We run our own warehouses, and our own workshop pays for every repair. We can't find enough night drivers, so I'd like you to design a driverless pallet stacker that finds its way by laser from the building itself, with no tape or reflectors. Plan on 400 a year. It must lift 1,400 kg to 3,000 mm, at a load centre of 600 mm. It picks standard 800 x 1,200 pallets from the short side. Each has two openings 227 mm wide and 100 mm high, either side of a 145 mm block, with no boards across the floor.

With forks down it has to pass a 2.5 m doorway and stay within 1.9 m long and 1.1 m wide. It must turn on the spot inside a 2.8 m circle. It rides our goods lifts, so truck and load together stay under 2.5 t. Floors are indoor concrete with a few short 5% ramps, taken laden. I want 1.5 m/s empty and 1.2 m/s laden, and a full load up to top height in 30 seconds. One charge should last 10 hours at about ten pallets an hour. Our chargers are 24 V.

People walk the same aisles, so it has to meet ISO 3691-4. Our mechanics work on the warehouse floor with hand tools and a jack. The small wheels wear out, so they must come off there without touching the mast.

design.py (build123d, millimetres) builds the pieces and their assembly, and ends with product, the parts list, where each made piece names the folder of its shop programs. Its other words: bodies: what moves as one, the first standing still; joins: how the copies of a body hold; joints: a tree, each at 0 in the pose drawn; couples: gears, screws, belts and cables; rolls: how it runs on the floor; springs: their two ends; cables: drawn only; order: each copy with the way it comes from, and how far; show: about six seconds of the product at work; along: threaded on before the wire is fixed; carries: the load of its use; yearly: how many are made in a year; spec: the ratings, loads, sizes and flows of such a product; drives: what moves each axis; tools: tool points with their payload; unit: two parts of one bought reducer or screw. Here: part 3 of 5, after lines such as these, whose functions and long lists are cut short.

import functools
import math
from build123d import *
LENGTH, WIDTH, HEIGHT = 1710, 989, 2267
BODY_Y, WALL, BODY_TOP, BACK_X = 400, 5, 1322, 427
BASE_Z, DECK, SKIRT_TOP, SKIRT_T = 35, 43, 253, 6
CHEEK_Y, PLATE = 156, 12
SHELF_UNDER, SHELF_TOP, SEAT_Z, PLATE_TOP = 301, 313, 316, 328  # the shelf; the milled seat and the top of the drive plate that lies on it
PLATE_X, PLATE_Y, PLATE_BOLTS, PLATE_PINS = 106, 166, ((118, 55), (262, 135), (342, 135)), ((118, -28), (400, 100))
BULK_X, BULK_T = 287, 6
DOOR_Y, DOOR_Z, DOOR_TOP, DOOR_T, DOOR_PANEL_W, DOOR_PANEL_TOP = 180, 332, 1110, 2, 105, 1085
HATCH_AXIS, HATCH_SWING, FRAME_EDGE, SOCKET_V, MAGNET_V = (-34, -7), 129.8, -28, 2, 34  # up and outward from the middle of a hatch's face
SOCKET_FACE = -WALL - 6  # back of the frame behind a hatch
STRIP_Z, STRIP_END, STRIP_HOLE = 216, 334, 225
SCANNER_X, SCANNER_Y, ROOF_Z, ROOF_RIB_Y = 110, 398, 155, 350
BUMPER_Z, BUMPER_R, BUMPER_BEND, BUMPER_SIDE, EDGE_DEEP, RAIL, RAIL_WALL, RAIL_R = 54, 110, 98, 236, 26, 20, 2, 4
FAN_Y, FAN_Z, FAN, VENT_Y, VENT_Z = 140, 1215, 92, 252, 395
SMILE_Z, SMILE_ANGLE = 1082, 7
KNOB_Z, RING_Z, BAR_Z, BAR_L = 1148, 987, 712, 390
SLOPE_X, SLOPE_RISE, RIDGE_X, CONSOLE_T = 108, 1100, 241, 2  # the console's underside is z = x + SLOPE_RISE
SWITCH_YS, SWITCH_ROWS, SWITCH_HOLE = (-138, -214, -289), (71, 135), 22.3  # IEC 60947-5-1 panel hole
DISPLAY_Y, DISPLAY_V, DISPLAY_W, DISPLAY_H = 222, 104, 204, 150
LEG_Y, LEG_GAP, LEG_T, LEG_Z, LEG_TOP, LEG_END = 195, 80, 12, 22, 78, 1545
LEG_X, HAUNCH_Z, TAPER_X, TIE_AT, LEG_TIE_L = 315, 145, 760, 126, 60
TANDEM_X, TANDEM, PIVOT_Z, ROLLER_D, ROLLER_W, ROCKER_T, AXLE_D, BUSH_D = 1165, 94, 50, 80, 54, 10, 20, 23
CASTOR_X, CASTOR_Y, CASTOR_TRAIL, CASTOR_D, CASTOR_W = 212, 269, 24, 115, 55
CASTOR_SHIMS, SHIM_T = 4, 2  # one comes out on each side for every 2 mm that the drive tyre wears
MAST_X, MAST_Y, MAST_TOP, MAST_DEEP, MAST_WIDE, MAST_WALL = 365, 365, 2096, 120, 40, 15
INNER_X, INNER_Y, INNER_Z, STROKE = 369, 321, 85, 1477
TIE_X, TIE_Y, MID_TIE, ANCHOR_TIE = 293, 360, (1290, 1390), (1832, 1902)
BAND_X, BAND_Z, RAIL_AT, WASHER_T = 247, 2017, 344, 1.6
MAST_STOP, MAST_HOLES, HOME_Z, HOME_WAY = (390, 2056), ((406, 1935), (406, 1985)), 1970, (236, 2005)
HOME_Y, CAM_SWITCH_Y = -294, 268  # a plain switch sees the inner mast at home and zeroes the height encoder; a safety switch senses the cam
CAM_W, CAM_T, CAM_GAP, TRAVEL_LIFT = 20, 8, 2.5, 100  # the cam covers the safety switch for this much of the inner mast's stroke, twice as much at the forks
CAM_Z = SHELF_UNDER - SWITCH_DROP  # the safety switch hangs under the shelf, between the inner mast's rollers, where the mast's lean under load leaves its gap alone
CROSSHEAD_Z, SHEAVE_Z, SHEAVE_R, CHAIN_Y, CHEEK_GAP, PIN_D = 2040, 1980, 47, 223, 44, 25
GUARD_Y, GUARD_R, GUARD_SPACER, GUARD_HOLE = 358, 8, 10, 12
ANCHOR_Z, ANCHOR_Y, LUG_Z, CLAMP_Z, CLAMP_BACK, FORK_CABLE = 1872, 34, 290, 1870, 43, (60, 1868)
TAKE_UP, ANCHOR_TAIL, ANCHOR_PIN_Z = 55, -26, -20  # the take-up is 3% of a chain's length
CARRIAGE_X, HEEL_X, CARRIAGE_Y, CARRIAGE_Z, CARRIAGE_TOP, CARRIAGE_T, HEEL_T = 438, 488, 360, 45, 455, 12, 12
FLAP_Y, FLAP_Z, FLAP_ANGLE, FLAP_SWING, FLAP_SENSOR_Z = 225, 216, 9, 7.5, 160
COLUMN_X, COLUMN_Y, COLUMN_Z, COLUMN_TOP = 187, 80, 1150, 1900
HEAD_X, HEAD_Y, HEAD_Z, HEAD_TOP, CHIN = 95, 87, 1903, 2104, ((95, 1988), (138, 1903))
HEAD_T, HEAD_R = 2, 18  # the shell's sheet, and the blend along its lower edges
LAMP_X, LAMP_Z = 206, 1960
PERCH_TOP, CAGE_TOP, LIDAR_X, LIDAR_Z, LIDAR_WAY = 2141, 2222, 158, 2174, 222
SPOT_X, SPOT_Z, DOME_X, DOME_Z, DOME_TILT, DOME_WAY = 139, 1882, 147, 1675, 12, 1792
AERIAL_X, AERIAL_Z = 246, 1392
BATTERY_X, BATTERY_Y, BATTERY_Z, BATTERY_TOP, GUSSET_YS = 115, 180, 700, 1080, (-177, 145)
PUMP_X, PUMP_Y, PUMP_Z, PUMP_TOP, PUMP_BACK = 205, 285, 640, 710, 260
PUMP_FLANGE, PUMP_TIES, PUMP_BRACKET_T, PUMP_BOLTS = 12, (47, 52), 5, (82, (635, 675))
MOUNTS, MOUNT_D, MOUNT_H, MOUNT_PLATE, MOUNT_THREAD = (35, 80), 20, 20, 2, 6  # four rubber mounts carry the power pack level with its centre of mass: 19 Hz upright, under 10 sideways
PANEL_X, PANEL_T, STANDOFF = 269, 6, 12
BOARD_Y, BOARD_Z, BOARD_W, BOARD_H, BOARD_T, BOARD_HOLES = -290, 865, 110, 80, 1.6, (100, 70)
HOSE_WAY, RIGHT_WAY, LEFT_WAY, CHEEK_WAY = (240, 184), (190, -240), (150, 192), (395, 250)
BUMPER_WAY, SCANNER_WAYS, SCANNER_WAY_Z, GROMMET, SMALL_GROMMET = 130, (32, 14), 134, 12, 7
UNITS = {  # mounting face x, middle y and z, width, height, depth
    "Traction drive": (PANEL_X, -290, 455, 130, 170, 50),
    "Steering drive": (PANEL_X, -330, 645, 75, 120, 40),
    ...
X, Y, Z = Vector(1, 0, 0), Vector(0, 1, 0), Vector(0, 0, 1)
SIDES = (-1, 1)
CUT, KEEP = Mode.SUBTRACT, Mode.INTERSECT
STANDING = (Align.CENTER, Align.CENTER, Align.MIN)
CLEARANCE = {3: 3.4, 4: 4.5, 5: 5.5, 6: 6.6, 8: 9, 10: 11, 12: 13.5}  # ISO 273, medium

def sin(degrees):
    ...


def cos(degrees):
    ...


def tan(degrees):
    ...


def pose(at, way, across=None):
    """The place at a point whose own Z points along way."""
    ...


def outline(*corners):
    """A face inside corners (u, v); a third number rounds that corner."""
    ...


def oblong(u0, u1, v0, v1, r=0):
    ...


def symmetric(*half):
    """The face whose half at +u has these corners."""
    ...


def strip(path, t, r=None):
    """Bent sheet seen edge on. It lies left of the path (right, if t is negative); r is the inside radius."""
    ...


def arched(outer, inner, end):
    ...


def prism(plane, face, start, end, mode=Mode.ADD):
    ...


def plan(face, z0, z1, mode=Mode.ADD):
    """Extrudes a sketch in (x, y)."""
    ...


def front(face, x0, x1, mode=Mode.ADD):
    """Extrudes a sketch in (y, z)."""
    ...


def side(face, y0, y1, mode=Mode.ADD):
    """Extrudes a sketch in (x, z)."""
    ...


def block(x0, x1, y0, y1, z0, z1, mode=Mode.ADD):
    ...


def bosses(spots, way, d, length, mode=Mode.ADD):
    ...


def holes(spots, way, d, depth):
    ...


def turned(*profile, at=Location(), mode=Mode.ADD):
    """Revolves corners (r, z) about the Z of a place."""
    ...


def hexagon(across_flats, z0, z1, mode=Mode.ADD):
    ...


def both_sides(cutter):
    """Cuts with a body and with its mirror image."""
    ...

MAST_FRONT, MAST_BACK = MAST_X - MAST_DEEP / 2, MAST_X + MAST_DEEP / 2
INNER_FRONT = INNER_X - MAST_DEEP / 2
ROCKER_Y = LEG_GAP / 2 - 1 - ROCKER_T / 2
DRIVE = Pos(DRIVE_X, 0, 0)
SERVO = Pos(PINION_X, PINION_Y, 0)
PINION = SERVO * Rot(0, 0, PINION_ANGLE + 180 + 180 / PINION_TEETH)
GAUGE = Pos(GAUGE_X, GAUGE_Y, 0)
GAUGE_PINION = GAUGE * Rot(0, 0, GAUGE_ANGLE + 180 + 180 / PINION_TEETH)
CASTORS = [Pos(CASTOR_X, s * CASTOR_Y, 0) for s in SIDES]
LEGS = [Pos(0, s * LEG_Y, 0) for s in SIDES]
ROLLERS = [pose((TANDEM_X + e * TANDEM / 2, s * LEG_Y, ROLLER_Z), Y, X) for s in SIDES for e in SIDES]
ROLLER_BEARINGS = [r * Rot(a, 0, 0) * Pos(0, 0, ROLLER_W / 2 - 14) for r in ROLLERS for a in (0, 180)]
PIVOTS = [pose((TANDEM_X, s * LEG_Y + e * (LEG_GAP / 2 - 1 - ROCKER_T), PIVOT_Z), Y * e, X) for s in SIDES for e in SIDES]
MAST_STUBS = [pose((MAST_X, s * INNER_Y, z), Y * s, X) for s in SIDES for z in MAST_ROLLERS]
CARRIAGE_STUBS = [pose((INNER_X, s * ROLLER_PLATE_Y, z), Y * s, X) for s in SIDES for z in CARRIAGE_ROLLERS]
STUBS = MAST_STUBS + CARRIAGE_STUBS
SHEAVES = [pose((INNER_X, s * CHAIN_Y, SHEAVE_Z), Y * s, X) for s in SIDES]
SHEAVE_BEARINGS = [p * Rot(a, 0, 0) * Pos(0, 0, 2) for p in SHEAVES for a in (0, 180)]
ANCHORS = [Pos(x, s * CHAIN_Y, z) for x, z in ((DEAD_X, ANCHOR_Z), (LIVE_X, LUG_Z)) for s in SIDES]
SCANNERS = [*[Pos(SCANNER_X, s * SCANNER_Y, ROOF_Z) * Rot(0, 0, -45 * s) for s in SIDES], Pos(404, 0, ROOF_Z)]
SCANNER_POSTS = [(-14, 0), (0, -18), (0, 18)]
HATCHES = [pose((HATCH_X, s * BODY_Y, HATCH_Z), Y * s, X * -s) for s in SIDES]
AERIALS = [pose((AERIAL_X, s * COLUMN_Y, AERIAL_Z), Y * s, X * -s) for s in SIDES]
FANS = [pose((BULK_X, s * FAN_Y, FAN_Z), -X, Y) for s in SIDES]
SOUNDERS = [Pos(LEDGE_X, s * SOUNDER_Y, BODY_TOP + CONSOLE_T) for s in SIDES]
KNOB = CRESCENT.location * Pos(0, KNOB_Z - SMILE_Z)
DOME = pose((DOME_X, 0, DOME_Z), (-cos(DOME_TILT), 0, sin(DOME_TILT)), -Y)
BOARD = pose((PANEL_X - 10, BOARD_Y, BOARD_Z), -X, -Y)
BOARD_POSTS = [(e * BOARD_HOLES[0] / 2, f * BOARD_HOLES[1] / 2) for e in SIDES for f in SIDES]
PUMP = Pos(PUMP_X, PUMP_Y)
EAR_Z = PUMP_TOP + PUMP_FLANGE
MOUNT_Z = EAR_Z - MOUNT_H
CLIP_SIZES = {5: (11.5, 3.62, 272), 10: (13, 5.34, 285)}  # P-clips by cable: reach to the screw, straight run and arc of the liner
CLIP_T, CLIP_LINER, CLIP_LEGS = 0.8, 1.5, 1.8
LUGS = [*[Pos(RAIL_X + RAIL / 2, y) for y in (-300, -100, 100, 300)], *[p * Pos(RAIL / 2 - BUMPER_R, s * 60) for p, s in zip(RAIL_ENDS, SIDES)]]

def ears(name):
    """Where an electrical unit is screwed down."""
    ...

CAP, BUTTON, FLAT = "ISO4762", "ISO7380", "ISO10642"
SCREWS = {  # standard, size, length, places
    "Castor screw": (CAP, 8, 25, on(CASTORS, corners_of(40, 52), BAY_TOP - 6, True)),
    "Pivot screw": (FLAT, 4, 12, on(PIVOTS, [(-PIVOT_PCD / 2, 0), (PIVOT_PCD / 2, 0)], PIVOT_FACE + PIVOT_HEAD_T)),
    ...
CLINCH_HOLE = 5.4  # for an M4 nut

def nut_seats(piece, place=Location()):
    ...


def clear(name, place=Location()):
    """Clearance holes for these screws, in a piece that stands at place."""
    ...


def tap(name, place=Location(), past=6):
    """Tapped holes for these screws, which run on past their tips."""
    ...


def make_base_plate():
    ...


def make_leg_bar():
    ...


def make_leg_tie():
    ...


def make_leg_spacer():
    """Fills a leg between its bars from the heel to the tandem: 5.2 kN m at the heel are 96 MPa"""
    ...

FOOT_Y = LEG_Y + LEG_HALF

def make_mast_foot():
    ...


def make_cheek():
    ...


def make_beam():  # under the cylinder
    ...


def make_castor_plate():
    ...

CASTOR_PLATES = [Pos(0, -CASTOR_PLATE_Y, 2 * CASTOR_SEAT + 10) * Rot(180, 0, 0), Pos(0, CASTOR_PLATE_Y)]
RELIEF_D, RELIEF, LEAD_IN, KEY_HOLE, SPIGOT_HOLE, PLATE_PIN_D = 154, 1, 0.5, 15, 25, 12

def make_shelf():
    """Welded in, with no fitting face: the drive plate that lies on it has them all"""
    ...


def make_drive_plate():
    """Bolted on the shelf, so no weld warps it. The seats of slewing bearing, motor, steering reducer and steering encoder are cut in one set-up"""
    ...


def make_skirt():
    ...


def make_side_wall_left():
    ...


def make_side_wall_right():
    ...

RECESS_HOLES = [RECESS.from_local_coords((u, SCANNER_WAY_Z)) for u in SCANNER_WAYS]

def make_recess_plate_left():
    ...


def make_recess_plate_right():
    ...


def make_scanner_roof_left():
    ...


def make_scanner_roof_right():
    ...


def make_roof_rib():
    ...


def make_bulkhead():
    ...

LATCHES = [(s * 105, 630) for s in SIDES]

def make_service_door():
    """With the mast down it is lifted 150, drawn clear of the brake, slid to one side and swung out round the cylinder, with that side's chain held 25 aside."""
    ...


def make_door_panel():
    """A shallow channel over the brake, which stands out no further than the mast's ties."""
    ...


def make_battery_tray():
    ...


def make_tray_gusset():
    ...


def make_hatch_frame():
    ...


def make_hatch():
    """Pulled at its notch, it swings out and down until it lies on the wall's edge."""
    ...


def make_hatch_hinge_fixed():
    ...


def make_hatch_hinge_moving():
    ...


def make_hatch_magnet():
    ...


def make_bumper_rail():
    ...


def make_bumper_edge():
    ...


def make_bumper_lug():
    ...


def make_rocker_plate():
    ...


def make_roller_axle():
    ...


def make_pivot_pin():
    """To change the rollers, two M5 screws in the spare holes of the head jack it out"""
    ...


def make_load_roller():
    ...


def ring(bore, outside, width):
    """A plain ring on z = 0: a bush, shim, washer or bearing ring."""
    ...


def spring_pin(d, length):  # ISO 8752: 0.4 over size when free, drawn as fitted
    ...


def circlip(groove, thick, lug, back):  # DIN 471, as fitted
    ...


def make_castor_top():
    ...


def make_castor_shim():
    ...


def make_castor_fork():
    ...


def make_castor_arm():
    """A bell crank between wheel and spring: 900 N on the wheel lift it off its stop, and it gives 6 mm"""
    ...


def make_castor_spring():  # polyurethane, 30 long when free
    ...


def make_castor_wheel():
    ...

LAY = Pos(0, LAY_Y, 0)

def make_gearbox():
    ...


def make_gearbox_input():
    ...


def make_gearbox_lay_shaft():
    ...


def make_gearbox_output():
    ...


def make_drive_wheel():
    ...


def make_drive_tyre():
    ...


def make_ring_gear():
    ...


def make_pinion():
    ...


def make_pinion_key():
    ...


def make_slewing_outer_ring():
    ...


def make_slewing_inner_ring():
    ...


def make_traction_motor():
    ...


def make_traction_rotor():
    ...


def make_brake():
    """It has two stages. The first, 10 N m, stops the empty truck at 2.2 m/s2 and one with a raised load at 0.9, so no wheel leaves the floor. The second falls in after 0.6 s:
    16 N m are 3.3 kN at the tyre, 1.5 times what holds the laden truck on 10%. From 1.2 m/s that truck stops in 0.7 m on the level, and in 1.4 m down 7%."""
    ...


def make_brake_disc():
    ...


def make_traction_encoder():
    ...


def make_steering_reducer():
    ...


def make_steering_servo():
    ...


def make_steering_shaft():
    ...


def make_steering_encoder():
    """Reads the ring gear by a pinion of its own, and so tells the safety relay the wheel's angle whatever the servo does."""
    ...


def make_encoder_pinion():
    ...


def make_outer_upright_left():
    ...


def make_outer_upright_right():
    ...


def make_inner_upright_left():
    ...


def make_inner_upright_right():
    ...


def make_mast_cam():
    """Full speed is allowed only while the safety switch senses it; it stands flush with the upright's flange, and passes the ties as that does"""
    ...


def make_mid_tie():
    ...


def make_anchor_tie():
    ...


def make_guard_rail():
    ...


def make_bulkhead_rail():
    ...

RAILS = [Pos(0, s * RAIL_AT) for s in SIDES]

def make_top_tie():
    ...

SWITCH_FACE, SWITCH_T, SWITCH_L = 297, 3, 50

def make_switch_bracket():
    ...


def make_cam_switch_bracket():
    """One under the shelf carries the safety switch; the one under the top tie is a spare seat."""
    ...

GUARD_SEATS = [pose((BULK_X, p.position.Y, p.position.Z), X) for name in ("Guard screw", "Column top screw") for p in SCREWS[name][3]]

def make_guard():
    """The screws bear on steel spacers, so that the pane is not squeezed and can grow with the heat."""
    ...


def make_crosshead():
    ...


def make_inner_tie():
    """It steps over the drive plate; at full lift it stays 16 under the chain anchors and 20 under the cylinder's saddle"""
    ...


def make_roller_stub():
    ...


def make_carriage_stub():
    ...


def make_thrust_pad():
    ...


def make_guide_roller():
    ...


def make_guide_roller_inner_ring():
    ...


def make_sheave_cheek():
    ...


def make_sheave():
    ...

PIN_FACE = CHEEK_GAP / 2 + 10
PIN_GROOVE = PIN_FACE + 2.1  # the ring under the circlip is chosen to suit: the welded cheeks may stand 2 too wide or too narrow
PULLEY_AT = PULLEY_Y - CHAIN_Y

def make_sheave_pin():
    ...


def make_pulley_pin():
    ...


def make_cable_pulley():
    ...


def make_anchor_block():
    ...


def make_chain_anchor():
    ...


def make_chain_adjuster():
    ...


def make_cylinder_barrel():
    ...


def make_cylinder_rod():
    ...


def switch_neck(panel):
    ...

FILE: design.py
def make_key_switch():
    with BuildPart() as switch:
        turned((0, 0), (14.5, 0), (14.5, 7, 2), (10, 7), (10, 12), (0, 12))
        switch_neck(CONSOLE_T)
        front(outline((-3.5, 11), (3.5, 11), (3.5, 19), (9, 21, 2), (9, 42, 6), (-9, 42, 6), (-9, 21, 2), (-3.5, 19)), -1, 1)
        holes([(-1, 0, 37)], X, 4, 2)
        front(outline((-6, 38.5), (-16, 44), (-17, 50, 2), (-36, 50, 3), (-38, 45), (-58, 45), (-58, 39), (-38, 39), (-36, 34, 3), (-17, 34, 2), (-16, 41.5), (-6, 36.5)), 0.5, 2.5)  # spare key
    return switch.part


def make_push_button():
    with BuildPart() as button:
        turned((0, 0), (14.5, 0), (14.5, 9, 2), (11, 9), (11, 7), (10.5, 7), (10.5, 9, 1), (0, 9.5))
        switch_neck(CONSOLE_T)
    return button.part


def make_panel_socket():
    with BuildPart() as socket:
        hexagon(27, 0, 4)
        turned((0, 4), (11, 4), (11, 14, 2), (0, 14))
        switch_neck(CONSOLE_T)
    return socket.part


def make_display():
    w, h = DISPLAY_W / 2, DISPLAY_H / 2
    with BuildPart() as display:
        plan(oblong(-w, w, -h, h, 6), 0, 3)
        plan(oblong(6.5 - w, w - 6.5, 6.5 - h, h - 6.5), -28, 0)
        plan(oblong(-80, 74, -42, 48), 2, 3, CUT)
        holes([(88, v, 3) for v in (-12, 3, 18)], -Z, 4, 0.5)
        block(-w, w, -56, -55, 2.5, 3, CUT)  # seam of the bezel
    return display.part


def make_display_glass():
    with BuildPart() as glass:
        plan(oblong(-80, 74, -42, 48), 2, 2.8)
    return glass.part


def make_display_clamp():
    w, h = DISPLAY_W / 2, DISPLAY_H / 2
    with BuildPart() as clamp:
        plan(oblong(-w, w, 2 - h, h - 2, 3) - oblong(6.5 - w, w - 6.5, 6.5 - h, h - 6.5), -CONSOLE_T - 8, -CONSOLE_T)
    return clamp.part


def make_sounder():
    face = Plane((-14, 0, 32), x_dir=Y, z_dir=X + Z)
    with BuildPart() as sounder:
        side(outline((-28.5, 18), (-10.5, 0), (13, 0), (13, 5), (-14, 32, 2)), -40, 40)
        plan(oblong(-7, 9, -54, 54, 3), 0, 3)
        for v in range(-34, -4, 6):
            prism(face, oblong(-30, 30, v, v + 2.5), -1, 1, CUT)
        clear("Sounder screw", SOUNDERS[0])
    return sounder.part


def make_ring_lamp():
    with BuildPart() as lamp:
        turned((0, -9), (19.9, -9), (19.9, 0), (24, 0), (24, 2, 1.5), (18, 2), (18, 1), (0, 1))
    return lamp.part


def make_light_bar():
    with BuildPart() as bar:
        plan(oblong(-21, 21, -BAR_L / 2, BAR_L / 2, 21), 0, 2)
        plan(oblong(-16.9, 16.9, 4.1 - BAR_L / 2, BAR_L / 2 - 4.1, 16.9), -9, 0)
    return bar.part


def make_light_strip():
    with BuildPart() as lamp:
        plan(arched(-3, 0, STRIP_END) & oblong(0, BACK_X, 282, 410), -9.5, 9.5)
    return lamp.part


# Column and head


def make_column():
    y, back = COLUMN_Y - 2, BULK_X
    with BuildPart() as column:
        plan(strip([(205, -y), (back, -y), (back, y), (205, y)], 3), COLUMN_Z, COLUMN_TOP - 9)
        side(strip([(back, COLUMN_TOP - 20), (back, COLUMN_TOP), (BAND_X + 1, COLUMN_TOP)], 3), -66, 66)
        holes([(back, *FORK_CABLE)], -X, GROMMET, 3)
        holes([(AERIAL_X, -y, AERIAL_Z)], Y, 8, 2 * y)
        for screws in ("Column screw", "Column top screw"):
            clear(screws)
        nut_seats("Column")
    return column.part


def make_column_cover():
    half = [(BULK_X - 4, COLUMN_Y), (COLUMN_X + 13, COLUMN_Y), (COLUMN_X, 54)]
    with BuildPart() as cover:
        plan(strip(half + [(x, -y) for x, y in reversed(half)], 2), 1272, COLUMN_TOP)
        holes([(AERIAL_X, -COLUMN_Y, AERIAL_Z)], Y, 8, 2 * COLUMN_Y)
        holes([(COLUMN_X, 0, z) for z in (DOME_WAY, SPOT_Z)], X, GROMMET, 2)  # for the cables of the 3D lidar and the spot lamp
        clear("Column cover screw")
        clear("Aerial screw")
        nut_seats("Column cover")
    return cover.part


def make_aerial():
    with BuildPart() as aerial:
        plan(oblong(-18, 18, -9, 9, 3), 0, 4)
        bosses([(0, 0, 4)], Z, 12, 22)
        turned((0, -8), (6.5, -8), (6.5, 55), (5.5, 60), (4.5, 178, 3), (0, 178), at=pose((0, 0, 21), Y))
        front(oblong(89, 93, 0, 30), -9, 9)  # steadying clip
        clear("Aerial screw", AERIALS[0])
    return aerial.part


def make_head_frame():
    inner = HEAD_Y - HEAD_T
    with BuildPart() as frame:
        side(strip([(BAND_X, BAND_Z), (BAND_X, HEAD_TOP), (63, HEAD_TOP)], 3), -inner, inner)
        front(symmetric((inner, HEAD_Z, HEAD_R - HEAD_T), (inner, BAND_Z)), BAND_X - 3, BAND_X)
        front(oblong(-114, 114, BAND_Z, MAST_TOP - 3, 8), BAND_X - 3, BAND_X)
        holes([(LIDAR_WAY, 0, HEAD_TOP)], -Z, GROMMET, 3)
        clear("Head screw")
        clear("Perch screw")
        nut_seats("Head frame")
    return frame.part


def make_head_shell():
    """Sides and floor of the head, in one sheet."""
    top, back, knee = HEAD_TOP - 3, BAND_X - 3, HEAD_Z + HEAD_R
    chin = lambda z: CHIN[1][0] + (z - HEAD_Z) * (CHIN[0][0] - CHIN[1][0]) / (CHIN[0][1] - HEAD_Z)
    with BuildPart() as shell:
        front(strip([(-HEAD_Y, top), (-HEAD_Y, HEAD_Z), (HEAD_Y, HEAD_Z), (HEAD_Y, top)], HEAD_T, HEAD_R - HEAD_T), HEAD_X, back)
        with BuildSketch(Plane.XZ):
            add(outline(CHIN[0], (chin(knee), knee), (HEAD_X, knee)))
            add(outline((back, top - 11), (back, top), (back - 11, top)))
            for r in (50, 75, 100):
                SlotArc(Edge.make_circle(r, Plane((LAMP_X, LAMP_Z, 0)), 85, 155), 8)
            with Locations((LAMP_X, LAMP_Z)):
                Circle(SWITCH_HOLE / 2)
            with Locations(HOME_WAY, (112, HEAD_TOP - 10)):
                Circle(SMALL_GROMMET / 2)
        extrude(amount=HEAD_Y, both=True, mode=CUT)
        rays = [(Plane((0, HEAD_Y - HEAD_R, knee), x_dir=X, z_dir=(0, sin(a), cos(a))), chin(knee - HEAD_R * sin(a))) for a in range(0, 91, 15)]
        both_sides(loft([ray * oblong(0, x, HEAD_R - 5, HEAD_R + 3) for ray, x in rays], mode=Mode.PRIVATE))  # the chin runs round the bends, square to the sheet
        block(0, CHIN[1][0], HEAD_R - HEAD_Y, HEAD_Y - HEAD_R, HEAD_Z, knee, CUT)
        plan(oblong(196, 236, -45, 45, 10), HEAD_Z, HEAD_Z + HEAD_T, CUT)  # cables go down into the column
        clear("Head front screw")
        nut_seats("Head shell")
    return shell.part


def make_head_front():
    inner = HEAD_Y - 2
    chin = (Vector(*CHIN[1]) - Vector(*CHIN[0])).normalized()
    with BuildPart() as cover:
        side(strip([(HEAD_X, HEAD_TOP - 4), *CHIN], 2), 0.5 - inner, inner - 0.5)
        for start, way, at in (((HEAD_X, HEAD_TOP), Vector(0, -1), 74), (CHIN[0], chin, 42)):  # tabs for the screws, between reliefs
            across = Plane((start[0], 0, start[1]), x_dir=Y, z_dir=(way.X, 0, way.Y))
            both_sides(prism(across, oblong(inner - 5.5, inner, -1, 3), at - 12, at + 12, Mode.PRIVATE))
            prism(across, strip([(inner, 17), (inner, 0), (-inner, 0), (-inner, 17)], -2), at - 10, at + 10)
        foot = Plane((CHIN[1][0], 0, CHIN[1][1]), x_dir=Y, z_dir=(-chin.Y, 0, chin.X))
        prism(foot, oblong(-HEAD_Y, HEAD_Y, -1, 3 + HEAD_R) - oblong(0.5 - inner, inner - 0.5, 3, 90, HEAD_R), -1, 3, CUT)  # clears the shell's floor and bends
        holes([foot.from_local_coords((0, 14))], foot.z_dir, 10, 2)
        nut_seats("Head front")
    return cover.part


def make_head_lamp():
    with BuildPart() as lamp:
        turned((0, 0), (26, 0), (26, 37, 25.5), (0, 37))
        switch_neck(2)
    return lamp.part


def make_lamp_nut():
    with BuildPart() as nut:
        hexagon(27, -8, -2)
        holes([(0, 0, 0)], -Z, 22, 8)
    return nut.part


def make_perch():
    with BuildPart() as perch:
        side(strip([(79, HEAD_TOP), (40, HEAD_TOP), (40, PERCH_TOP), (243, PERCH_TOP), (243, 2118)], -2), -98, 98)
        holes([(LIDAR_WAY, 0, PERCH_TOP)], -Z, GROMMET, 2)
        clear("Stay screw")
        nut_seats("Perch")
    return perch.part


def make_lidar_cage():
    half = [(98, PERCH_TOP), (80, PERCH_TOP), (80, CAGE_TOP - 2)]
    slant = 64
    with BuildPart() as cage:
        front(strip([(y - 2 * (k > 0), z) for k, (y, z) in enumerate(half)] + [(2 * (k < 2) - y, z) for k, (y, z) in enumerate(reversed(half))], -2), 74, 228)
        side(outline((74, PERCH_TOP), (228, PERCH_TOP), (228, 2183), (210, CAGE_TOP - 6), (210, CAGE_TOP), (92, CAGE_TOP), (92, CAGE_TOP - 6), (74, 2183)), -100, 100, KEEP)
        with BuildSketch(Plane.XZ):
            for k, length in enumerate((55, 55, 55, 55, 55, 55, 36, 16)):
                with Locations((90 + 16 * k + length / 2 * cos(slant), 2155 + length / 2 * sin(slant))):
                    SlotCenterToCenter(length, 7.5, rotation=slant)
        extrude(amount=85, both=True, mode=CUT)
        holes([(LIDAR_X, 0, CAGE_TOP)], -Z, 50, 2)
        clear("Cage screw")
    return cage.part


def make_lidar_plate():
    with BuildPart() as plate:
        plan(oblong(LIDAR_X - 47, LIDAR_X + 47, -47, 47, 6), LIDAR_Z - 3, LIDAR_Z)
        clear("Lidar plate screw")
        clear("Lidar screw")
    return plate.part


def make_lidar_base():
    with BuildPart() as base:
        plan(oblong(-30, 30, -30, 30, 8), LIDAR_Z, CAGE_TOP - 5)
        bosses([(0, 0, CAGE_TOP - 5)], Z, 40, 10)
        tap("Lidar screw", Pos(LIDAR_X, 0), past=2)
    return base.part


def make_lidar_head():
    with BuildPart() as head:
        turned((0, CAGE_TOP + 5), (21.5, CAGE_TOP + 5), (21.5, HEIGHT, 4), (0, HEIGHT))
    return head.part


def make_spot_bracket():
    x0, x1, low = SPOT_X - 3, SPOT_X + 9, SPOT_Z - 9
    with BuildPart() as bracket:
        front(strip([(23, low), (23, HEAD_Z), (-23, HEAD_Z), (-23, low)], 3), x0 - 10, x1)
        side(outline((x0, HEAD_Z), (x0, HEAD_Z - 8), (x0 - 9, low, 7), (x1, low, 7), (x1, HEAD_Z)), -23, 23, KEEP)
        plan(oblong(x0, 184, -14, 14), HEAD_Z - 3, HEAD_Z)
        clear("Spot bracket screw")
        clear("Spot screw")
    return bracket.part


def make_spot_lamp():
    aim = pose((93, 0, 1861), (sin(22), 0, cos(22)), Y)
    with BuildPart() as lamp:
        prism(Plane(aim), oblong(-31, 31, -24, 24, 12), 0, 54)
        fillet(lamp.faces().sort_by(Axis((0, 0, 0), aim.z_axis.direction))[-1].edges(), 11.9)
        prism(Plane(aim), oblong(-26, 26, -19, 19, 9), 0, 3, CUT)
        side(outline((115, SPOT_Z - 7), (SPOT_X + 7, SPOT_Z - 7, 6.9), (SPOT_X + 7, SPOT_Z + 7, 6.9), (115, SPOT_Z + 7)), -20, 20)
        tap("Spot screw", past=2)
    return lamp.part


def make_dome_fork():
    with BuildPart() as fork:
        plan(strip([(152, -39), (COLUMN_X, -39), (COLUMN_X, 39), (152, 39)], 3), 1645, 1703)
        front(oblong(-27, 27, 1631, 1715, 4), COLUMN_X - 3, COLUMN_X)
        clear("Dome fork screw")
        clear("Dome tilt screw")
        holes([(176, -39, 1688)], Y, 4, 78)
    return fork.part


def make_dome_cradle():
    with BuildPart() as cradle:
        prism(Plane(DOME.position, x_dir=Y, z_dir=DOME.y_axis.direction), strip([(36, -28), (36, 0), (-36, 0), (-36, -28)], 3), -31, 31)
        clear("Dome screw")
        nut_seats("Dome cradle")
    return cradle.part


def make_dome_lidar():
    with BuildPart() as lidar:
        plan(oblong(-32.5, 32.5, -32.5, 32.5, 6), 0, 20)
        turned((0, 20), (32, 20), (26, 38), (0, 38))
        for k in range(-2, 3):
            block(10 * k - 1.5, 10 * k + 1.5, -33, -28, 2, 18, CUT)  # cooling fins
        tap("Dome screw", DOME, past=2)
    return lidar.part


def make_dome_window():
    with BuildPart() as window:
        turned((0, 38), (21, 38), (21, 60, 20.5), (0, 60))
    return window.part


def make_dome_plug():
    with BuildPart() as plug:
        turned((0, 32.5), (7.5, 32.5), (7.5, 48), (6, 50), (6, 72), (3.5, 76), (3.5, 90), (0, 90), at=pose((0, 0, 12), Y))
    return plug.part


def make_scanner():
    with BuildPart() as scanner:
        plan(oblong(-24, 24, -24, 24, 4), -52, -14)
        bosses([(u, v, 0) for u, v in SCANNER_POSTS], -Z, 9, 14)
        front(oblong(-15, 15, -38, -22, 2), -24, -23.4, CUT)  # window of the status lamps
        tap("Scanner screw", SCANNERS[0], past=2)
    return scanner.part


def make_scanner_head():
    with BuildPart() as head:
        turned((0, -52), (22, -52), (23.5, -78), (24.5, -78), (24.5, -86, 3), (0, -86))
    return head.part


def make_mast_switch():
    with BuildPart() as switch:
        Cylinder(4, SWITCH_L, align=STANDING)
    return switch.part


def make_cam_switch():  # set with the mast raised and blocked, by a gauge laid on the outer upright's track
    with BuildPart() as switch:
        Cylinder(6, SWITCH_L, align=STANDING)
    return switch.part


# Battery, power pack and electrics

FACE = {name: unit[0] - unit[5] for name, unit in UNITS.items()}

TERMINALS = {  # on the units' faces: (y, z) from the middle, diameter
    "Traction drive": {"B+": (40, 62, 24), "B-": (0, 62, 24), "U": (45, -14, 18), "V": (45, -40, 18), "W": (45, -66, 18), "signal": (-40, 20, 14), "CAN": (-40, 60, 18),
                       "out": (-40, -20, 16), "return": (-40, -60, 10), "safety": (-12, 20, 12), "key": (-12, -20, 10)},
    "Steering drive": {"supply": (-20, -42, 14), "motor": (18, -42, 18), "encoder": (18, -10, 14), "CAN": (-20, 40, 18), "safety": (14, 24, 12), "key": (-8, 4, 10)},
    "Main contactor": {"in": (12, 18, 18), "out": (10, -18, 24), "coil": (-16, 0, 10), "mirror": (-16, 22, 10)},
    "Fuse block": {"in": (8, 26, 18), "out": (6, -24, 24), "control": (-13, 0, 10), "steering in": (-13, 27, 10), "steering out": (-14, -27, 10)},
    "Converter": {"in": (32, 0, 18), "out": (-32, 0, 20)},
    "Controller": {"supply": (-38, -70, 16), "CAN": (-38, -36, 18), "network": (32, 72, 16), "lidar": (32, 40, 16), "scanner": (4, 72, 16), "display": (4, 40, 16),
                   "aerial 1": (-46, 72, 7), "aerial 2": (-46, 58, 7), "outputs": (38, -66, 20), "inputs": (38, -36, 20)},
    "Safety relay": {name: (22 * (k % 3 - 1), 55 - 22 * (k // 3), 14) for k, name in enumerate((
        "reset", "mast", "loop", "supply", "status", "contacts", "feedback", "traction", "steering", "charger", "right scanner", "left scanner", "rear scanner", "bumper", "speed", "angle", "tilt"))},
    "Network switch": {"up": (-12, 36, 14), "dome": (12, 36, 14), "scanner": (12, -30, 14), "fork": (-12, 3, 14), "rear": (-12, -30, 14), "supply": (12, 3, 12)},
    "Tilt sensor": {"out": (0, -8, 12)},
}
STUD = 12


def terminal(name, which, dy=0, dz=0):
    y, z, _ = TERMINALS[name][which]
    return FACE[name] - STUD, UNITS[name][1] + y + dy, UNITS[name][2] + z + dz


def unit(name):
    """A cased unit with its mounting ears and its terminals or sockets."""
    x, y, z, w, h, _ = UNITS[name]
    with BuildPart() as case:
        front(oblong(y - w / 2, y + w / 2, z - h / 2 - 12, z + h / 2 + 12, 4), x - 3, x)
        front(oblong(y - w / 2, y + w / 2, z - h / 2, z + h / 2, w / 12), FACE[name], x)
        chamfer(case.faces().sort_by(Axis.X)[0].edges(), 2)
        for which, (_, _, d) in TERMINALS[name].items():
            bosses([terminal(name, which)], X, d, STUD)
        holes(ears(name), X, CLEARANCE[4], 3)
    return case.part


def make_controller():
    """A die-cast case in two steps: round sockets and lamps on the upper one, two long plugs on the lower."""
    x, y, z, w, h, deep = UNITS["Controller"]
    face, spots = Plane((x, y, z), x_dir=-Y, z_dir=-X), {name: (-u, v) for name, (u, v, _) in TERMINALS["Controller"].items()}
    w, h, step = w / 2, h / 2, deep - 20
    deck = lambda e: symmetric((18, e - 6, 4), (30, e + 6, 4), (w - 16 - e / 2, e + 6, 4), (w - e, 22 + e / 2, 4), (w - e, h - 16 - e / 2, 4), (w - 16 - e / 2, h - e, 4))
    with BuildPart() as case:
        prism(face, oblong(-w, w, -h - 12, h + 12, 4), 0, 3)
        prism(face, symmetric((w - 16, -h, 6), (w, 16 - h, 6), (w, h - 16, 6), (w - 16, h, 6)), 0, step)
        chamfer(case.faces().sort_by(Axis.X)[0].edges(), 3)
        prism(face, deck(3), step, deep)
        prism(face, deck(7), deep - 1, deep, CUT)
        for s in SIDES:
            prism(face, oblong(s * 38 - 12, s * 38 + 12, -85, -21, 6), step, deep + STUD)  # socket and plug
        for d, level, places in ((16, deep - 1, [*[spots[name] for name in ("network", "lidar", "scanner", "display")], (24, 78)]), (16, step, [(0, -53)]),
                                 (7, deep - 1, [(spots["aerial 1"][0], spots["aerial 1"][1] - 14 * k) for k in range(4)])):
            for u, v in places:
                prism(face, outline(*[(u + 0.75 * d * cos(a), v + 0.75 * d * sin(a)) for a in range(0, 360, 60)]), level, level + 3)
            bosses([face.from_local_coords((u, v, level)) for u, v in places], -X, d, STUD + 1)
        holes([face.from_local_coords((-u, 36 + 12 * k, deep - 1)) for u in (47, 53) for k in range(4)], X, 3, 1)  # lamps
        for k in range(4):
            side(oblong(x - 34, x - 26, z + 20 + 16 * k, z + 32 + 16 * k, 3.5), y + w - 3, y + w, CUT)  # service ports
        holes(ears("Controller"), X, CLEARANCE[4], 3)
    return case.part


def make_panel():
    with BuildPart() as panel:
        front(outline((-386, 342, 5), (-197, 342, 5), (-197, 1188, 5), (-386, 1188, 5), (-386, 1045), (-345, 1045, 5), (-345, 915, 5), (-386, 915)), PANEL_X, PANEL_X + PANEL_T)
        clear("Panel screw")
        tap("Unit screw")
        holes([(BOARD * Pos(*p)).position for p in BOARD_POSTS], X, 3, 20)
    return panel.part


def make_output_board():
    with BuildPart() as board:
        with BuildSketch():
            Rectangle(BOARD_W, BOARD_H)
            with Locations(*BOARD_POSTS):
                Circle(1.6, mode=CUT)
        extrude(amount=BOARD_T)
    return board.part


@functools.cache
def standoff(d, length, across_flats, stud):
    with BuildPart() as post:
        hexagon(across_flats, 0, length)
        bosses([(0, 0, 0)], -Z, d, stud)
        holes([(0, 0, length)], -Z, d, min(length - 3, 10))
    return post.part


BATTERY_PLUS, BATTERY_MINUS, BATTERY_DATA = [(x, y, BATTERY_TOP + 12) for x, y in ((215, -130), (215, 130), (160, -130))]
CHARGE_PLUS, CHARGE_MINUS = [(x, -162, BATTERY_TOP + 12) for x in (231, 255)]


def make_battery():
    with BuildPart() as battery:
        plan(oblong(BATTERY_X, BULK_X, -BATTERY_Y, BATTERY_Y, 6), BATTERY_Z, BATTERY_TOP)
        chamfer(battery.edges().filter_by(Plane.XY), 3)
        bosses([BATTERY_PLUS, BATTERY_MINUS, BATTERY_DATA], -Z, 24, 12)
        bosses([CHARGE_PLUS, CHARGE_MINUS], -Z, 18, 12)
        front(oblong(-110, 110, 800, 1040, 8) - oblong(-108, 108, 802, 1038, 6), BULK_X - 1, BULK_X, CUT)  # service cover of its fuses and BMS
        for s in SIDES:
            side(oblong(160, 245, 990, 1015, 10), *sorted((s * BATTERY_Y, s * (BATTERY_Y - 12))), CUT)  # grips
            side(oblong(186, 216, BATTERY_TOP - 14, BATTERY_TOP + 28, 14), *sorted((s * 98, s * 104)))  # lifting eyes
        holes([(201, -104, BATTERY_TOP + 14)], Y, 16, 208)
    return battery.part


def make_battery_clamp():
    with BuildPart() as clamp:
        side(strip([(BULK_X - 4, BATTERY_TOP + 58), (BULK_X - 4, BATTERY_TOP + 4), (BATTERY_X - 5, BATTERY_TOP + 4), (BATTERY_X - 5, BATTERY_TOP - 26)], 4), -85, 85)
        clear("Battery clamp screw")
    return clamp.part


def make_disconnect_bracket():
    face = (KNOB * Pos(0, 0, -22)).position
    foot = BATTERY_TOP + 4
    at = lambda z: (face.X + (z - face.Z) * tan(SMILE_ANGLE), z)
    with BuildPart() as bracket:
        side(strip([at(face.Z + 30), at(foot), (152, foot)], 3), -56, 56)
        holes([face], -KNOB.z_axis.direction, 24, 3)
        clear("Disconnect screw")
    return bracket.part


def make_disconnect():
    with BuildPart() as switch:
        plan(oblong(-30, 30, -25, 25, 5), -72, -25)
        bosses([(0, 0, -25)], Z, 12, 34)
        bosses([(-18, 0, -72), (18, 0, -72)], -Z, 18, 8)
        tap("Disconnect screw", KNOB, past=2)
    return switch.part


def make_disconnect_knob():
    with BuildPart() as knob:
        turned((0, 9), (6, 9), (6, -3), (14, -3), (14, 4), (18.5, 7), (18.5, 21, 4), (0, 21))
        with Locations((0, 0, 4)), PolarLocations(19.5, 16):
            Cylinder(2, 17, align=STANDING, mode=CUT)  # flutes
    return knob.part


def make_charging_socket():
    v = SOCKET_V
    with BuildPart() as socket:
        plan(oblong(-39, 39, v - 20, v + 20, 4), SOCKET_FACE - 3, SOCKET_FACE)
        plan(oblong(-22, 22, v - 17, v + 17, 3), -WALL - 40, -WALL - 1)
        holes([(-10, v + 5, -WALL), (10, v + 5, -WALL)], -Z, 13, 25)
        holes([(u, v - 10, -WALL) for u in (-12, -4, 4, 12)], -Z, 4, 15)  # pilot and CAN
        clear("Socket screw", HATCHES[0])
    return socket.part


def make_pendant_socket():
    v = SOCKET_V
    with BuildPart() as socket:
        plan(oblong(-39, 39, v - 20, v + 20, 4), SOCKET_FACE - 3, SOCKET_FACE)
        bosses([(0, v, -WALL - 1)], -Z, 28, 24)
        holes([(0, v, -WALL)], -Z, 20, 14)
        clear("Socket screw", HATCHES[1])
    return socket.part


def make_fan():
    with BuildPart() as fan:
        plan(oblong(-FAN / 2, FAN / 2, -FAN / 2, FAN / 2, 5), 0, 25)
        turned((18, 0), (44, 0), (44, 25), (18, 25), mode=CUT)
        with Locations((0, 0, 12.5)), PolarLocations(31, 7):
            Box(28, 22, 1.5, rotation=(40, 0, 0))
        clear("Fan screw", FANS[0])
    return fan.part


def make_latch():
    with BuildPart() as latch:
        turned((0, -8), (3, -8), (3, 0), (11, 0), (11, 3), (0, 3))
        plan(outline((-8, -26, 5), (8, -26, 5), (8, -7), (48, -7, 5), (48, 7, 5), (8, 7), (8, 26, 5), (-8, 26, 5)), 3, 10)
    return latch.part


def make_pump_bracket():
    """An angle with two arms, between which the power pack slides in."""
    half, gap, tip, foot = MOUNTS[1] + 14, MOUNTS[1] - 14, PUMP_X - MOUNTS[0] - 12, PUMP_BOLTS[1][0] - 12
    with BuildPart() as bracket:
        side(strip([(BULK_X, foot), (BULK_X, MOUNT_Z), (tip, MOUNT_Z)], PUMP_BRACKET_T), PUMP_Y - half, PUMP_Y + half)
        front(oblong(PUMP_Y - gap, PUMP_Y + gap, PUMP_BOLTS[1][1], EAR_Z + 10, 8), tip, BULK_X, CUT)
        clear("Pump mount screw")
        clear("Pump bracket screw")
    return bracket.part


def make_pump_ear():
    """Lies on the motor's flange under two of its tie screws, and stands on two rubber mounts."""
    (u, v), out = PUMP_TIES, MOUNTS[1] + 12
    with BuildPart() as ear:
        with BuildSketch(Plane.XY.offset(EAR_Z)):
            add(symmetric((u + 11, v - 8, 3), (u + 11, v + 12, 5), (MOUNTS[0] + 10, out, 8)))
            Circle(63, mode=CUT)  # round the motor
        extrude(amount=PUMP_BRACKET_T)
        clear("Pump tie screw", PUMP)
        clear("Pump mount screw", PUMP)
    return ear.part


MOUNT_BUSH = 9.4, MOUNT_THREAD + 1  # across and deep: closed, and buried in the rubber


def make_pump_mount_plate():
    with BuildPart() as plate:
        Cylinder(MOUNT_D / 2 - 0.3, MOUNT_PLATE, align=STANDING)
        bosses([(0, 0, 0)], Z, *MOUNT_BUSH)
        holes([(0, 0, 0)], Z, SCREWS["Pump mount screw"][1], MOUNT_THREAD)
    return plate.part


def make_pump_mount_rubber():
    with BuildPart() as rubber:
        bosses([(0, 0, MOUNT_PLATE)], Z, MOUNT_D, MOUNT_H - 2 * MOUNT_PLATE)
        for z, way in ((0, Z), (MOUNT_H, -Z)):
            holes([(0, 0, z)], way, *[size + 0.04 for size in MOUNT_BUSH])
    return rubber.part


HOSE_PORT = (HOSE_WAY[0], HOSE_WAY[1], PUMP_Z + 8)
VALVE_PLUG = (PUMP_X - 90, PUMP_Y - 30, PUMP_Z + 52)
PUMP_PLUS, PUMP_MINUS, PUMP_COIL = (PUMP_X - 30, PUMP_Y - 22, 975), (PUMP_X + 30, PUMP_Y - 22, 942), (PUMP_X - 30, PUMP_Y + 8, 975)


def make_manifold():
    with BuildPart() as manifold:
        block(PUMP_X - 55, PUMP_BACK, PUMP_Y - 60, PUMP_Y + 60, PUMP_Z, PUMP_TOP)
        bosses([(PUMP_X - 55, PUMP_Y - 30, PUMP_Z + 30)], -X, 32, 42)  # proportional lowering valve
        bosses([VALVE_PLUG], -Z, 14, 10)
        bosses([(PUMP_X - 55, PUMP_Y + 10, PUMP_Z + z) for z in (18, 52)], -X, 22, 18)  # relief and check valves
        bosses([(HOSE_WAY[0], HOSE_WAY[1] - 10, PUMP_Z + 35)], Y, 22, 55)  # elbow, G3/8
        bosses([HOSE_PORT], Z, 20, 27)
        clear("Pump tie screw")
    return manifold.part


def make_pump_tank():
    with BuildPart() as tank:
        plan(oblong(PUMP_X - 70, PUMP_X + 70, PUMP_Y - 72, PUMP_Y + 72, 25), PLATE_TOP + 10, PUMP_Z)
        fillet(tank.faces().sort_by(Axis.Z)[0].edges(), 12)
        bosses([(PUMP_X - 35, PUMP_Y - 60, PUMP_Z - 34)], -Y, 24, 42)
        turned((0, -34), (11, -34), (11, -12), (15, -12), (15, 2, 3), (0, 2), at=Pos(PUMP_X - 35, PUMP_Y - 90, PUMP_Z))  # filler with breather cap
        tap("Pump tie screw", past=3)  # in the tank's steel collar
    return tank.part


def make_pump_motor():
    with BuildPart() as motor:
        turned((0, PUMP_TOP), (55, PUMP_TOP), (55, EAR_Z), (62, EAR_Z + 4), (62, 930, 8), (0, 930), at=PUMP)
        plan(oblong(PUMP_X - 55, PUMP_X + 55, PUMP_Y - 60, PUMP_Y + 60, 8), PUMP_TOP, EAR_Z)
        block(PUMP_X - 48, PUMP_X - 8, PUMP_Y - 36, PUMP_Y + 20, 925, 963)  # contactor
        bosses([PUMP_PLUS, PUMP_MINUS, PUMP_COIL], -Z, 16, 12)
        clear("Pump tie screw")
    return motor.part


# Screws and nuts

HEADS = {  # head diameter, head height, key
    CAP: {3: (5.5, 3, 2.5), 4: (7, 4, 3), 5: (8.5, 5, 4), 6: (10, 6, 5), 8: (13, 8, 6), 10: (16, 10, 8)},
    BUTTON: {4: (7.6, 2.2, 2.5), 5: (9.5, 2.75, 3), 6: (10.5, 3.3, 4), 16: (28, 8.8, 10)},
    FLAT: {4: (8.96, 2.48, 2.5), 5: (11.2, 3.1, 3), 12: (26.88, 7.44, 8)},
}


@functools.cache
def screw(kind, d, length):
    across, high, key = HEADS[kind][d]
    r, top = across / 2, 0 if kind == FLAT else high
    head = {CAP: [(d / 2, 0), (r, 0), (r, 0.9 * high), (0.9 * r, high)], BUTTON: [(d / 2, 0), (r, 0), (r, 0.15 * high), (0.8 * r, 0.7 * high), (0.5 * r, high)], FLAT: [(d / 2, -high), (r, 0)]}[kind]
    with BuildPart() as part:
        turned((0, -length), (d / 2 - 0.4, -length), (d / 2, 0.4 - length), *head, (0, top))
        hexagon(key, top - 0.6 * high, top, CUT)
    return part.part


@functools.cache
def nut(d, across_flats, high):
    with BuildPart() as part:
        hexagon(across_flats, 0, high)
        holes([(0, 0, 0)], Z, d, high)
    return part.part


def screws(name):
    kind, d, length, places = SCREWS[name]
    return [p * screw(kind, d, length) for p in places]


def make_clinch_nut():
    with BuildPart() as part:
        turned((2, -0.9), (CLINCH_HOLE / 2, -0.9), (CLINCH_HOLE / 2, 0), (3.95, 0), (3.95, 2), (2, 2))
    return part.part


def clip_band(d):
    reach, t = CLIP_SIZES[d][0], CLIP_T
    r, bend, end = d / 2 + CLIP_LINER + t / 2, 1.5 + t / 2, reach + 6
    middle, upper = r + t / 2, CLIP_LEGS - t / 2
    fall = math.degrees(math.asin((middle - upper - bend) / (r + bend)))
    knee = (r + bend) * cos(fall)
    with BuildPart() as band:
        with BuildLine(Plane.XZ) as path:
            Line((end, t / 2), (0, t / 2))
            CenterArc((0, middle), r, -90, -270 - fall)
            CenterArc((knee, upper + bend), bend, 180 - fall, 90 + fall)
            Line((knee, upper), (end, upper))
        with BuildSketch(Plane((end, 0, t / 2), x_dir=Y, z_dir=-X)):
            Rectangle(12, t)
        sweep(path=path.line)
        holes([(reach, 0, -1)], Z, 5.3, 6)
        fillet(band.edges().filter_by(Axis.Z).group_by(Axis.X)[-1], 4.8)
    return band.part


def clip_liner(d):
    _, run, arc = CLIP_SIZES[d]
    with BuildPart() as liner:
        with BuildSketch(Plane.YZ) as channel:
            add(oblong(-7.2, 7.2, -0.8, CLIP_T + CLIP_LINER))
            add(oblong(-6.05, 6.05, -0.05, CLIP_T + 0.05), mode=CUT)
            add(oblong(-4, 4, -1.1, 0.1), mode=CUT)
        extrude(amount=run)
        revolve(channel.sketch, axis=Axis((0, 0, d / 2 + CLIP_LINER + CLIP_T), Y), revolution_arc=arc)
        split(bisect_by=Plane.XY)
    return liner.part


def washers(name, bore, outside, thick=WASHER_T):
    return [p * Pos(0, 0, -thick) * ring(bore, outside, thick) for p in SCREWS[name][3]]


@functools.cache
def grommet(hole, bore, panel):
    """Push-in grommet with a tapered lip; the panel lies under z = 0."""
    r, lip = hole / 2, hole / 6
    with BuildPart() as part:
        turned((bore / 2, lip), (r + lip, lip, 0.6 * lip), (r + lip, 0), (r, 0), (r, -panel), (r + 1, -panel), (r - 0.5, -panel - lip), (bore / 2, -panel - lip))
    return part.part


def copies(places, piece):
    return [p * piece for p in places]


HERE = Location()
PAIR = lambda y, x=0, z=0: [Pos(x, s * y, z) for s in SIDES]
BESIDE_LEGS = lambda y, x=0: [Pos(x, s * LEG_Y + e * y, 0) for s in SIDES for e in SIDES]
CASTOR_WHEELS = [p * pose((-CASTOR_TRAIL, 0, CASTOR_D / 2), Y, X) for p in CASTORS]
LEG_TIES = [Pos(x, s * LEG_Y, LEG_TOP - 10) for s in SIDES for x in (TANDEM_X - TIE_AT, TANDEM_X + TIE_AT, LEG_END - 36)]
MAST_SWITCHES = [pose((MAST_FRONT - SWITCH_L, HOME_Y, HOME_Z), X), pose((INNER_FRONT - CAM_GAP - SWITCH_L, CAM_SWITCH_Y, CAM_Z), X)]
SWITCH_NUTS = lambda y, z: [pose((x, y, z), X) for x in (SWITCH_FACE - SWITCH_T - 4, SWITCH_FACE)]
FLAP_SENSORS = [pose((HEEL_X - 20, s * LEG_Y, FLAP_SENSOR_Z), X) for s in SIDES]
THICK_GROMMETS = [*[pose((p.X, s * p.Y, p.Z), Y * s - X) for s in SIDES for p in RECESS_HOLES], Pos(LIDAR_WAY, 0, HEAD_TOP), pose((BULK_X - 3, *FORK_CABLE), -X)]
SMALL_GROMMETS = [pose((EDGE_DEEP + RAIL, BUMPER_WAY, BUMPER_Z), X), *[pose((HOME_WAY[0], s * HEAD_Y, HOME_WAY[1]), Y * s) for s in SIDES]]

if __name__ == "__main__":
    assembly = Compound(children=[
        HERE * make_base_plate(),  # Base plate-1
        *copies(PAIR(CHEEK_Y + PLATE / 2), make_cheek()),  # Cheek
        HERE * make_beam(),  # Beam-1
        *copies(BESIDE_LEGS((LEG_GAP + LEG_T) / 2), make_leg_bar()),  # Leg bar
        *copies(LEG_TIES, make_leg_tie()),  # Leg tie
        *copies(LEGS, make_leg_spacer()),  # Leg spacer
        *copies(PAIR((FOOT_Y + MAST_Y) / 2, MAST_X, DECK), make_mast_foot()),  # Mast foot
        *copies(CASTOR_PLATES, make_castor_plate()),  # Castor plate
        HERE * make_recess_plate_left(),  # Left recess plate-1
        HERE * make_recess_plate_right(),  # Right recess plate-1
        HERE * make_skirt(),  # Skirt-1
        HERE * make_side_wall_left(),  # Left side wall-1
        HERE * make_side_wall_right(),  # Right side wall-1
        HERE * make_scanner_roof_left(),  # Left scanner roof-1
        HERE * make_scanner_roof_right(),  # Right scanner roof-1
        *copies(PAIR(ROOF_RIB_Y), make_roof_rib()),  # Roof rib
        HERE * make_shelf(),  # Shelf-1
        HERE * make_drive_plate(),  # Drive plate-1
        *copies([Pos(x, y, (SHELF_UNDER + PLATE_TOP) / 2) for x, y in PLATE_PINS], spring_pin(PLATE_PIN_D, 26)),  # Drive plate pin
        *screws("Drive plate screw"),  # Drive plate screw
        HERE * make_bulkhead(),  # Bulkhead-1
        *copies(RAILS, make_bulkhead_rail()),  # Bulkhead rail
        HERE * make_battery_tray(),  # Battery tray-1
        *copies([Pos(0, y) for y in GUSSET_YS], make_tray_gusset()),  # Tray gusset
        *screws("Tray screw"),  # Tray screw
        *copies(HATCHES, make_hatch_frame()),  # Hatch frame
        *copies(HATCHES, make_hatch()),  # Hatch
        *copies(HATCHES, make_hatch_hinge_fixed()),  # Hatch hinge fixed leaf
        *copies(HATCHES, make_hatch_hinge_moving()),  # Hatch hinge moving leaf
        *copies(HATCHES, make_hatch_magnet()),  # Hatch magnet
        HERE * make_service_door(),  # Service door-1
        HERE * make_door_panel(),  # Door panel-1
        *screws("Door screw"),  # Door screw
        *copies([pose((TIE_X + DOOR_T, y, z), X, Y * s) for (y, z), s in zip(LATCHES, SIDES)], make_latch()),  # Door latch
        *copies(LUGS, make_bumper_lug()),  # Bumper lug
        HERE * make_bumper_rail(),  # Bumper rail-1
        HERE * make_bumper_edge(),  # Bumper edge-1
        *copies(BESIDE_LEGS(ROCKER_Y, TANDEM_X), make_rocker_plate()),  # Rocker plate
        *copies(PIVOTS, ring(AXLE_D, BUSH_D + 0.05, ROCKER_T)),  # Rocker bush
        *copies(PIVOTS, make_pivot_pin()),  # Pivot pin
        *screws("Pivot screw"),  # Pivot screw
        *copies(ROLLERS, make_roller_axle()),  # Roller axle
        *copies([p * Pos(0, 0, e * ROCKER_Y) * Rot(90, 0, 0) for p in ROLLERS for e in SIDES], spring_pin(4, 30)),  # Axle spring pin
        *copies(ROLLERS, make_load_roller()),  # Load roller
        *copies(ROLLER_BEARINGS, ring(20, 28.6, 14)),  # Roller bearing inner ring
        *copies(ROLLER_BEARINGS, ring(28.7, 47, 14)),  # Roller bearing outer ring
        *copies([p * Pos(0, 0, 14) for p in ROLLER_BEARINGS], ring(20.1, 28, 1.8)),  # Roller shim
        *copies([p * Pos(0, 0, k * SHIM_T) for p in CASTORS for k in range(CASTOR_SHIMS)], make_castor_shim()),  # Castor shim
        *copies(CASTORS, make_castor_top()),  # Castor top
        *copies(CASTORS, make_castor_fork()),  # Castor fork
        *copies(CASTORS, make_castor_arm()),  # Castor arm
        *copies(CASTORS, make_castor_spring()),  # Castor spring
        *copies(CASTOR_WHEELS, make_castor_wheel()),  # Castor wheel
        *screws("Castor screw"),  # Castor screw
        DRIVE * make_slewing_outer_ring(),  # Slewing outer ring-1
        DRIVE * make_slewing_inner_ring(),  # Slewing inner ring-1
        *screws("Slewing screw"),  # Slewing screw
        DRIVE * make_ring_gear(),  # Ring gear-1
        DRIVE * make_gearbox(),  # Gearbox-1
        DRIVE * make_gearbox_input(),  # Gearbox input-1
        DRIVE * LAY * make_gearbox_lay_shaft(),  # Gearbox lay shaft-1
        DRIVE * make_gearbox_output(),  # Gearbox output-1
        DRIVE * make_drive_wheel(),  # Drive wheel-1
        DRIVE * make_drive_tyre(),  # Drive tyre-1
        *screws("Wheel screw"),  # Wheel screw
        *screws("Hub screw"),  # Hub screw
        DRIVE * make_traction_motor(),  # Traction motor-1
        DRIVE * make_traction_rotor(),  # Traction rotor-1
        *screws("Motor screw"),  # Motor screw
        DRIVE * make_brake(),  # Brake-1
        DRIVE * make_brake_disc(),  # Brake disc-1
        *screws("Brake screw"),  # Brake screw
        DRIVE * make_traction_encoder(),  # Traction encoder-1
        *screws("Encoder screw"),  # Encoder screw
        SERVO * make_steering_reducer(),  # Steering reducer-1
        SERVO * make_steering_servo(),  # Steering servo-1
        PINION * make_steering_shaft(),  # Steering shaft-1
        GAUGE * make_steering_encoder(),  # Steering encoder-1
        GAUGE_PINION * make_encoder_pinion(),  # Encoder pinion-1
        *screws("Servo screw"),  # Servo screw
        PINION * make_pinion(),  # Pinion-1
        PINION * make_pinion_key(),  # Pinion key-1
        *washers("Pinion screw", 6.4, 25, 1.5),  # Pinion washer
        *screws("Pinion screw"),  # Pinion screw
        HERE * make_outer_upright_left(),  # Left outer upright-1
        HERE * make_outer_upright_right(),  # Right outer upright-1
        HERE * make_mid_tie(),  # Mid tie-1
        HERE * make_anchor_tie(),  # Anchor tie-1
        HERE * make_top_tie(),  # Top tie-1
        *copies(RAILS, make_guard_rail()),  # Guard rail
        Pos(0, HOME_Y) * make_switch_bracket(),  # Switch bracket-1
        MAST_SWITCHES[0] * make_mast_switch(),  # Mast switch-1
        *copies(SWITCH_NUTS(HOME_Y, HOME_Z), nut(8, 13, 4)),  # Mast switch nut
        *copies([Pos(0, CAM_SWITCH_Y, z - HOME_Z) for z in (HOME_Z, CAM_Z)], make_cam_switch_bracket()),  # Cam switch bracket
        MAST_SWITCHES[1] * make_cam_switch(),  # Cam switch-1
        *copies(SWITCH_NUTS(CAM_SWITCH_Y, CAM_Z), nut(12, 17, 4)),  # Cam switch nut
        HERE * make_guard(),  # Guard-1
        *copies(GUARD_SEATS, ring(6.4, GUARD_SPACER, BULK_T)),  # Guard spacer
        *washers("Guard screw", 6.4, 18),  # Guard washer
        *screws("Guard screw"),  # Guard screw
        *screws("Mast stop"),  # Mast stop
        HERE * make_inner_upright_left(),  # Left inner upright-1
        HERE * make_inner_upright_right(),  # Right inner upright-1
        HERE * make_crosshead(),  # Crosshead-1
        HERE * make_inner_tie(),  # Inner tie-1
        HERE * make_mast_cam(),  # Mast cam-1
        *copies(MAST_STUBS, make_roller_stub()),  # Roller stub
        *copies(CARRIAGE_STUBS, make_carriage_stub()),  # Carriage stub
        *copies([p * Pos(0, 0, 18) for p in STUBS], ring(12, 18, 1)),  # Pad shim
        *copies(STUBS, make_thrust_pad()),  # Thrust pad
        *copies(STUBS, make_guide_roller_inner_ring()),  # Guide roller inner ring
        *copies(STUBS, make_guide_roller()),  # Guide roller
        *copies([p * Pos(0, 0, 23.05) for p in STUBS], circlip(37.5, 1.75, 6, 4.4)),  # Roller circlip
        *copies([Pos(INNER_X, s * CHAIN_Y + e * (CHEEK_GAP / 2 + 5)) for s in SIDES for e in SIDES], make_sheave_cheek()),  # Sheave cheek
        *copies(SHEAVES, make_sheave()),  # Sheave
        *copies(SHEAVE_BEARINGS, ring(25, 37, 17)),  # Sheave bearing inner ring
        *copies(SHEAVE_BEARINGS, ring(37.1, 62, 17)),  # Sheave bearing outer ring
        *copies([*[p * Pos(0, 0, 17) for p in SHEAVE_BEARINGS], *[p * Pos(0, 0, PIN_FACE) for p in SHEAVES]], ring(25.1, 35, 2)),  # Sheave shim
        SHEAVES[0] * make_sheave_pin(),  # Sheave pin-1
        SHEAVES[1] * make_pulley_pin(),  # Pulley pin-1
        *copies([p * Pos(0, 0, PIN_GROOVE + 0.05) for p in SHEAVES], circlip(23.9, 1.2, 4.4, 3)),  # Sheave circlip
        SHEAVES[1] * Pos(0, 0, PULLEY_AT) * make_cable_pulley(),  # Cable pulley-1
        SHEAVES[1] * Pos(0, 0, PULLEY_AT - 13.45) * circlip(19, 1.2, 4, 2.6),  # Pulley circlip-1
        *copies(PAIR(CHAIN_Y), make_anchor_block()),  # Anchor block
        *screws("Anchor screw"),  # Anchor screw
        *copies(ANCHORS[:2], make_chain_anchor()),  # Chain anchor
        *copies(ANCHORS[2:], make_chain_adjuster()),  # Chain adjuster
        *copies([p * Pos(0, 0, ANCHOR_PIN_Z) * Rot(90, 0, 0) for p in ANCHORS], spring_pin(4, 30)),  # Anchor pin
        *copies([p * Pos(0, 0, z) * Rot(0, 0, 90) for p in ANCHORS for z in (-14.8, 30)], nut(16, 24, 14.8)),  # Anchor nut
        Pos(INNER_X, 0) * make_cylinder_barrel(),  # Cylinder barrel-1
        Pos(INNER_X, 0) * make_cylinder_rod(),  # Cylinder rod-1
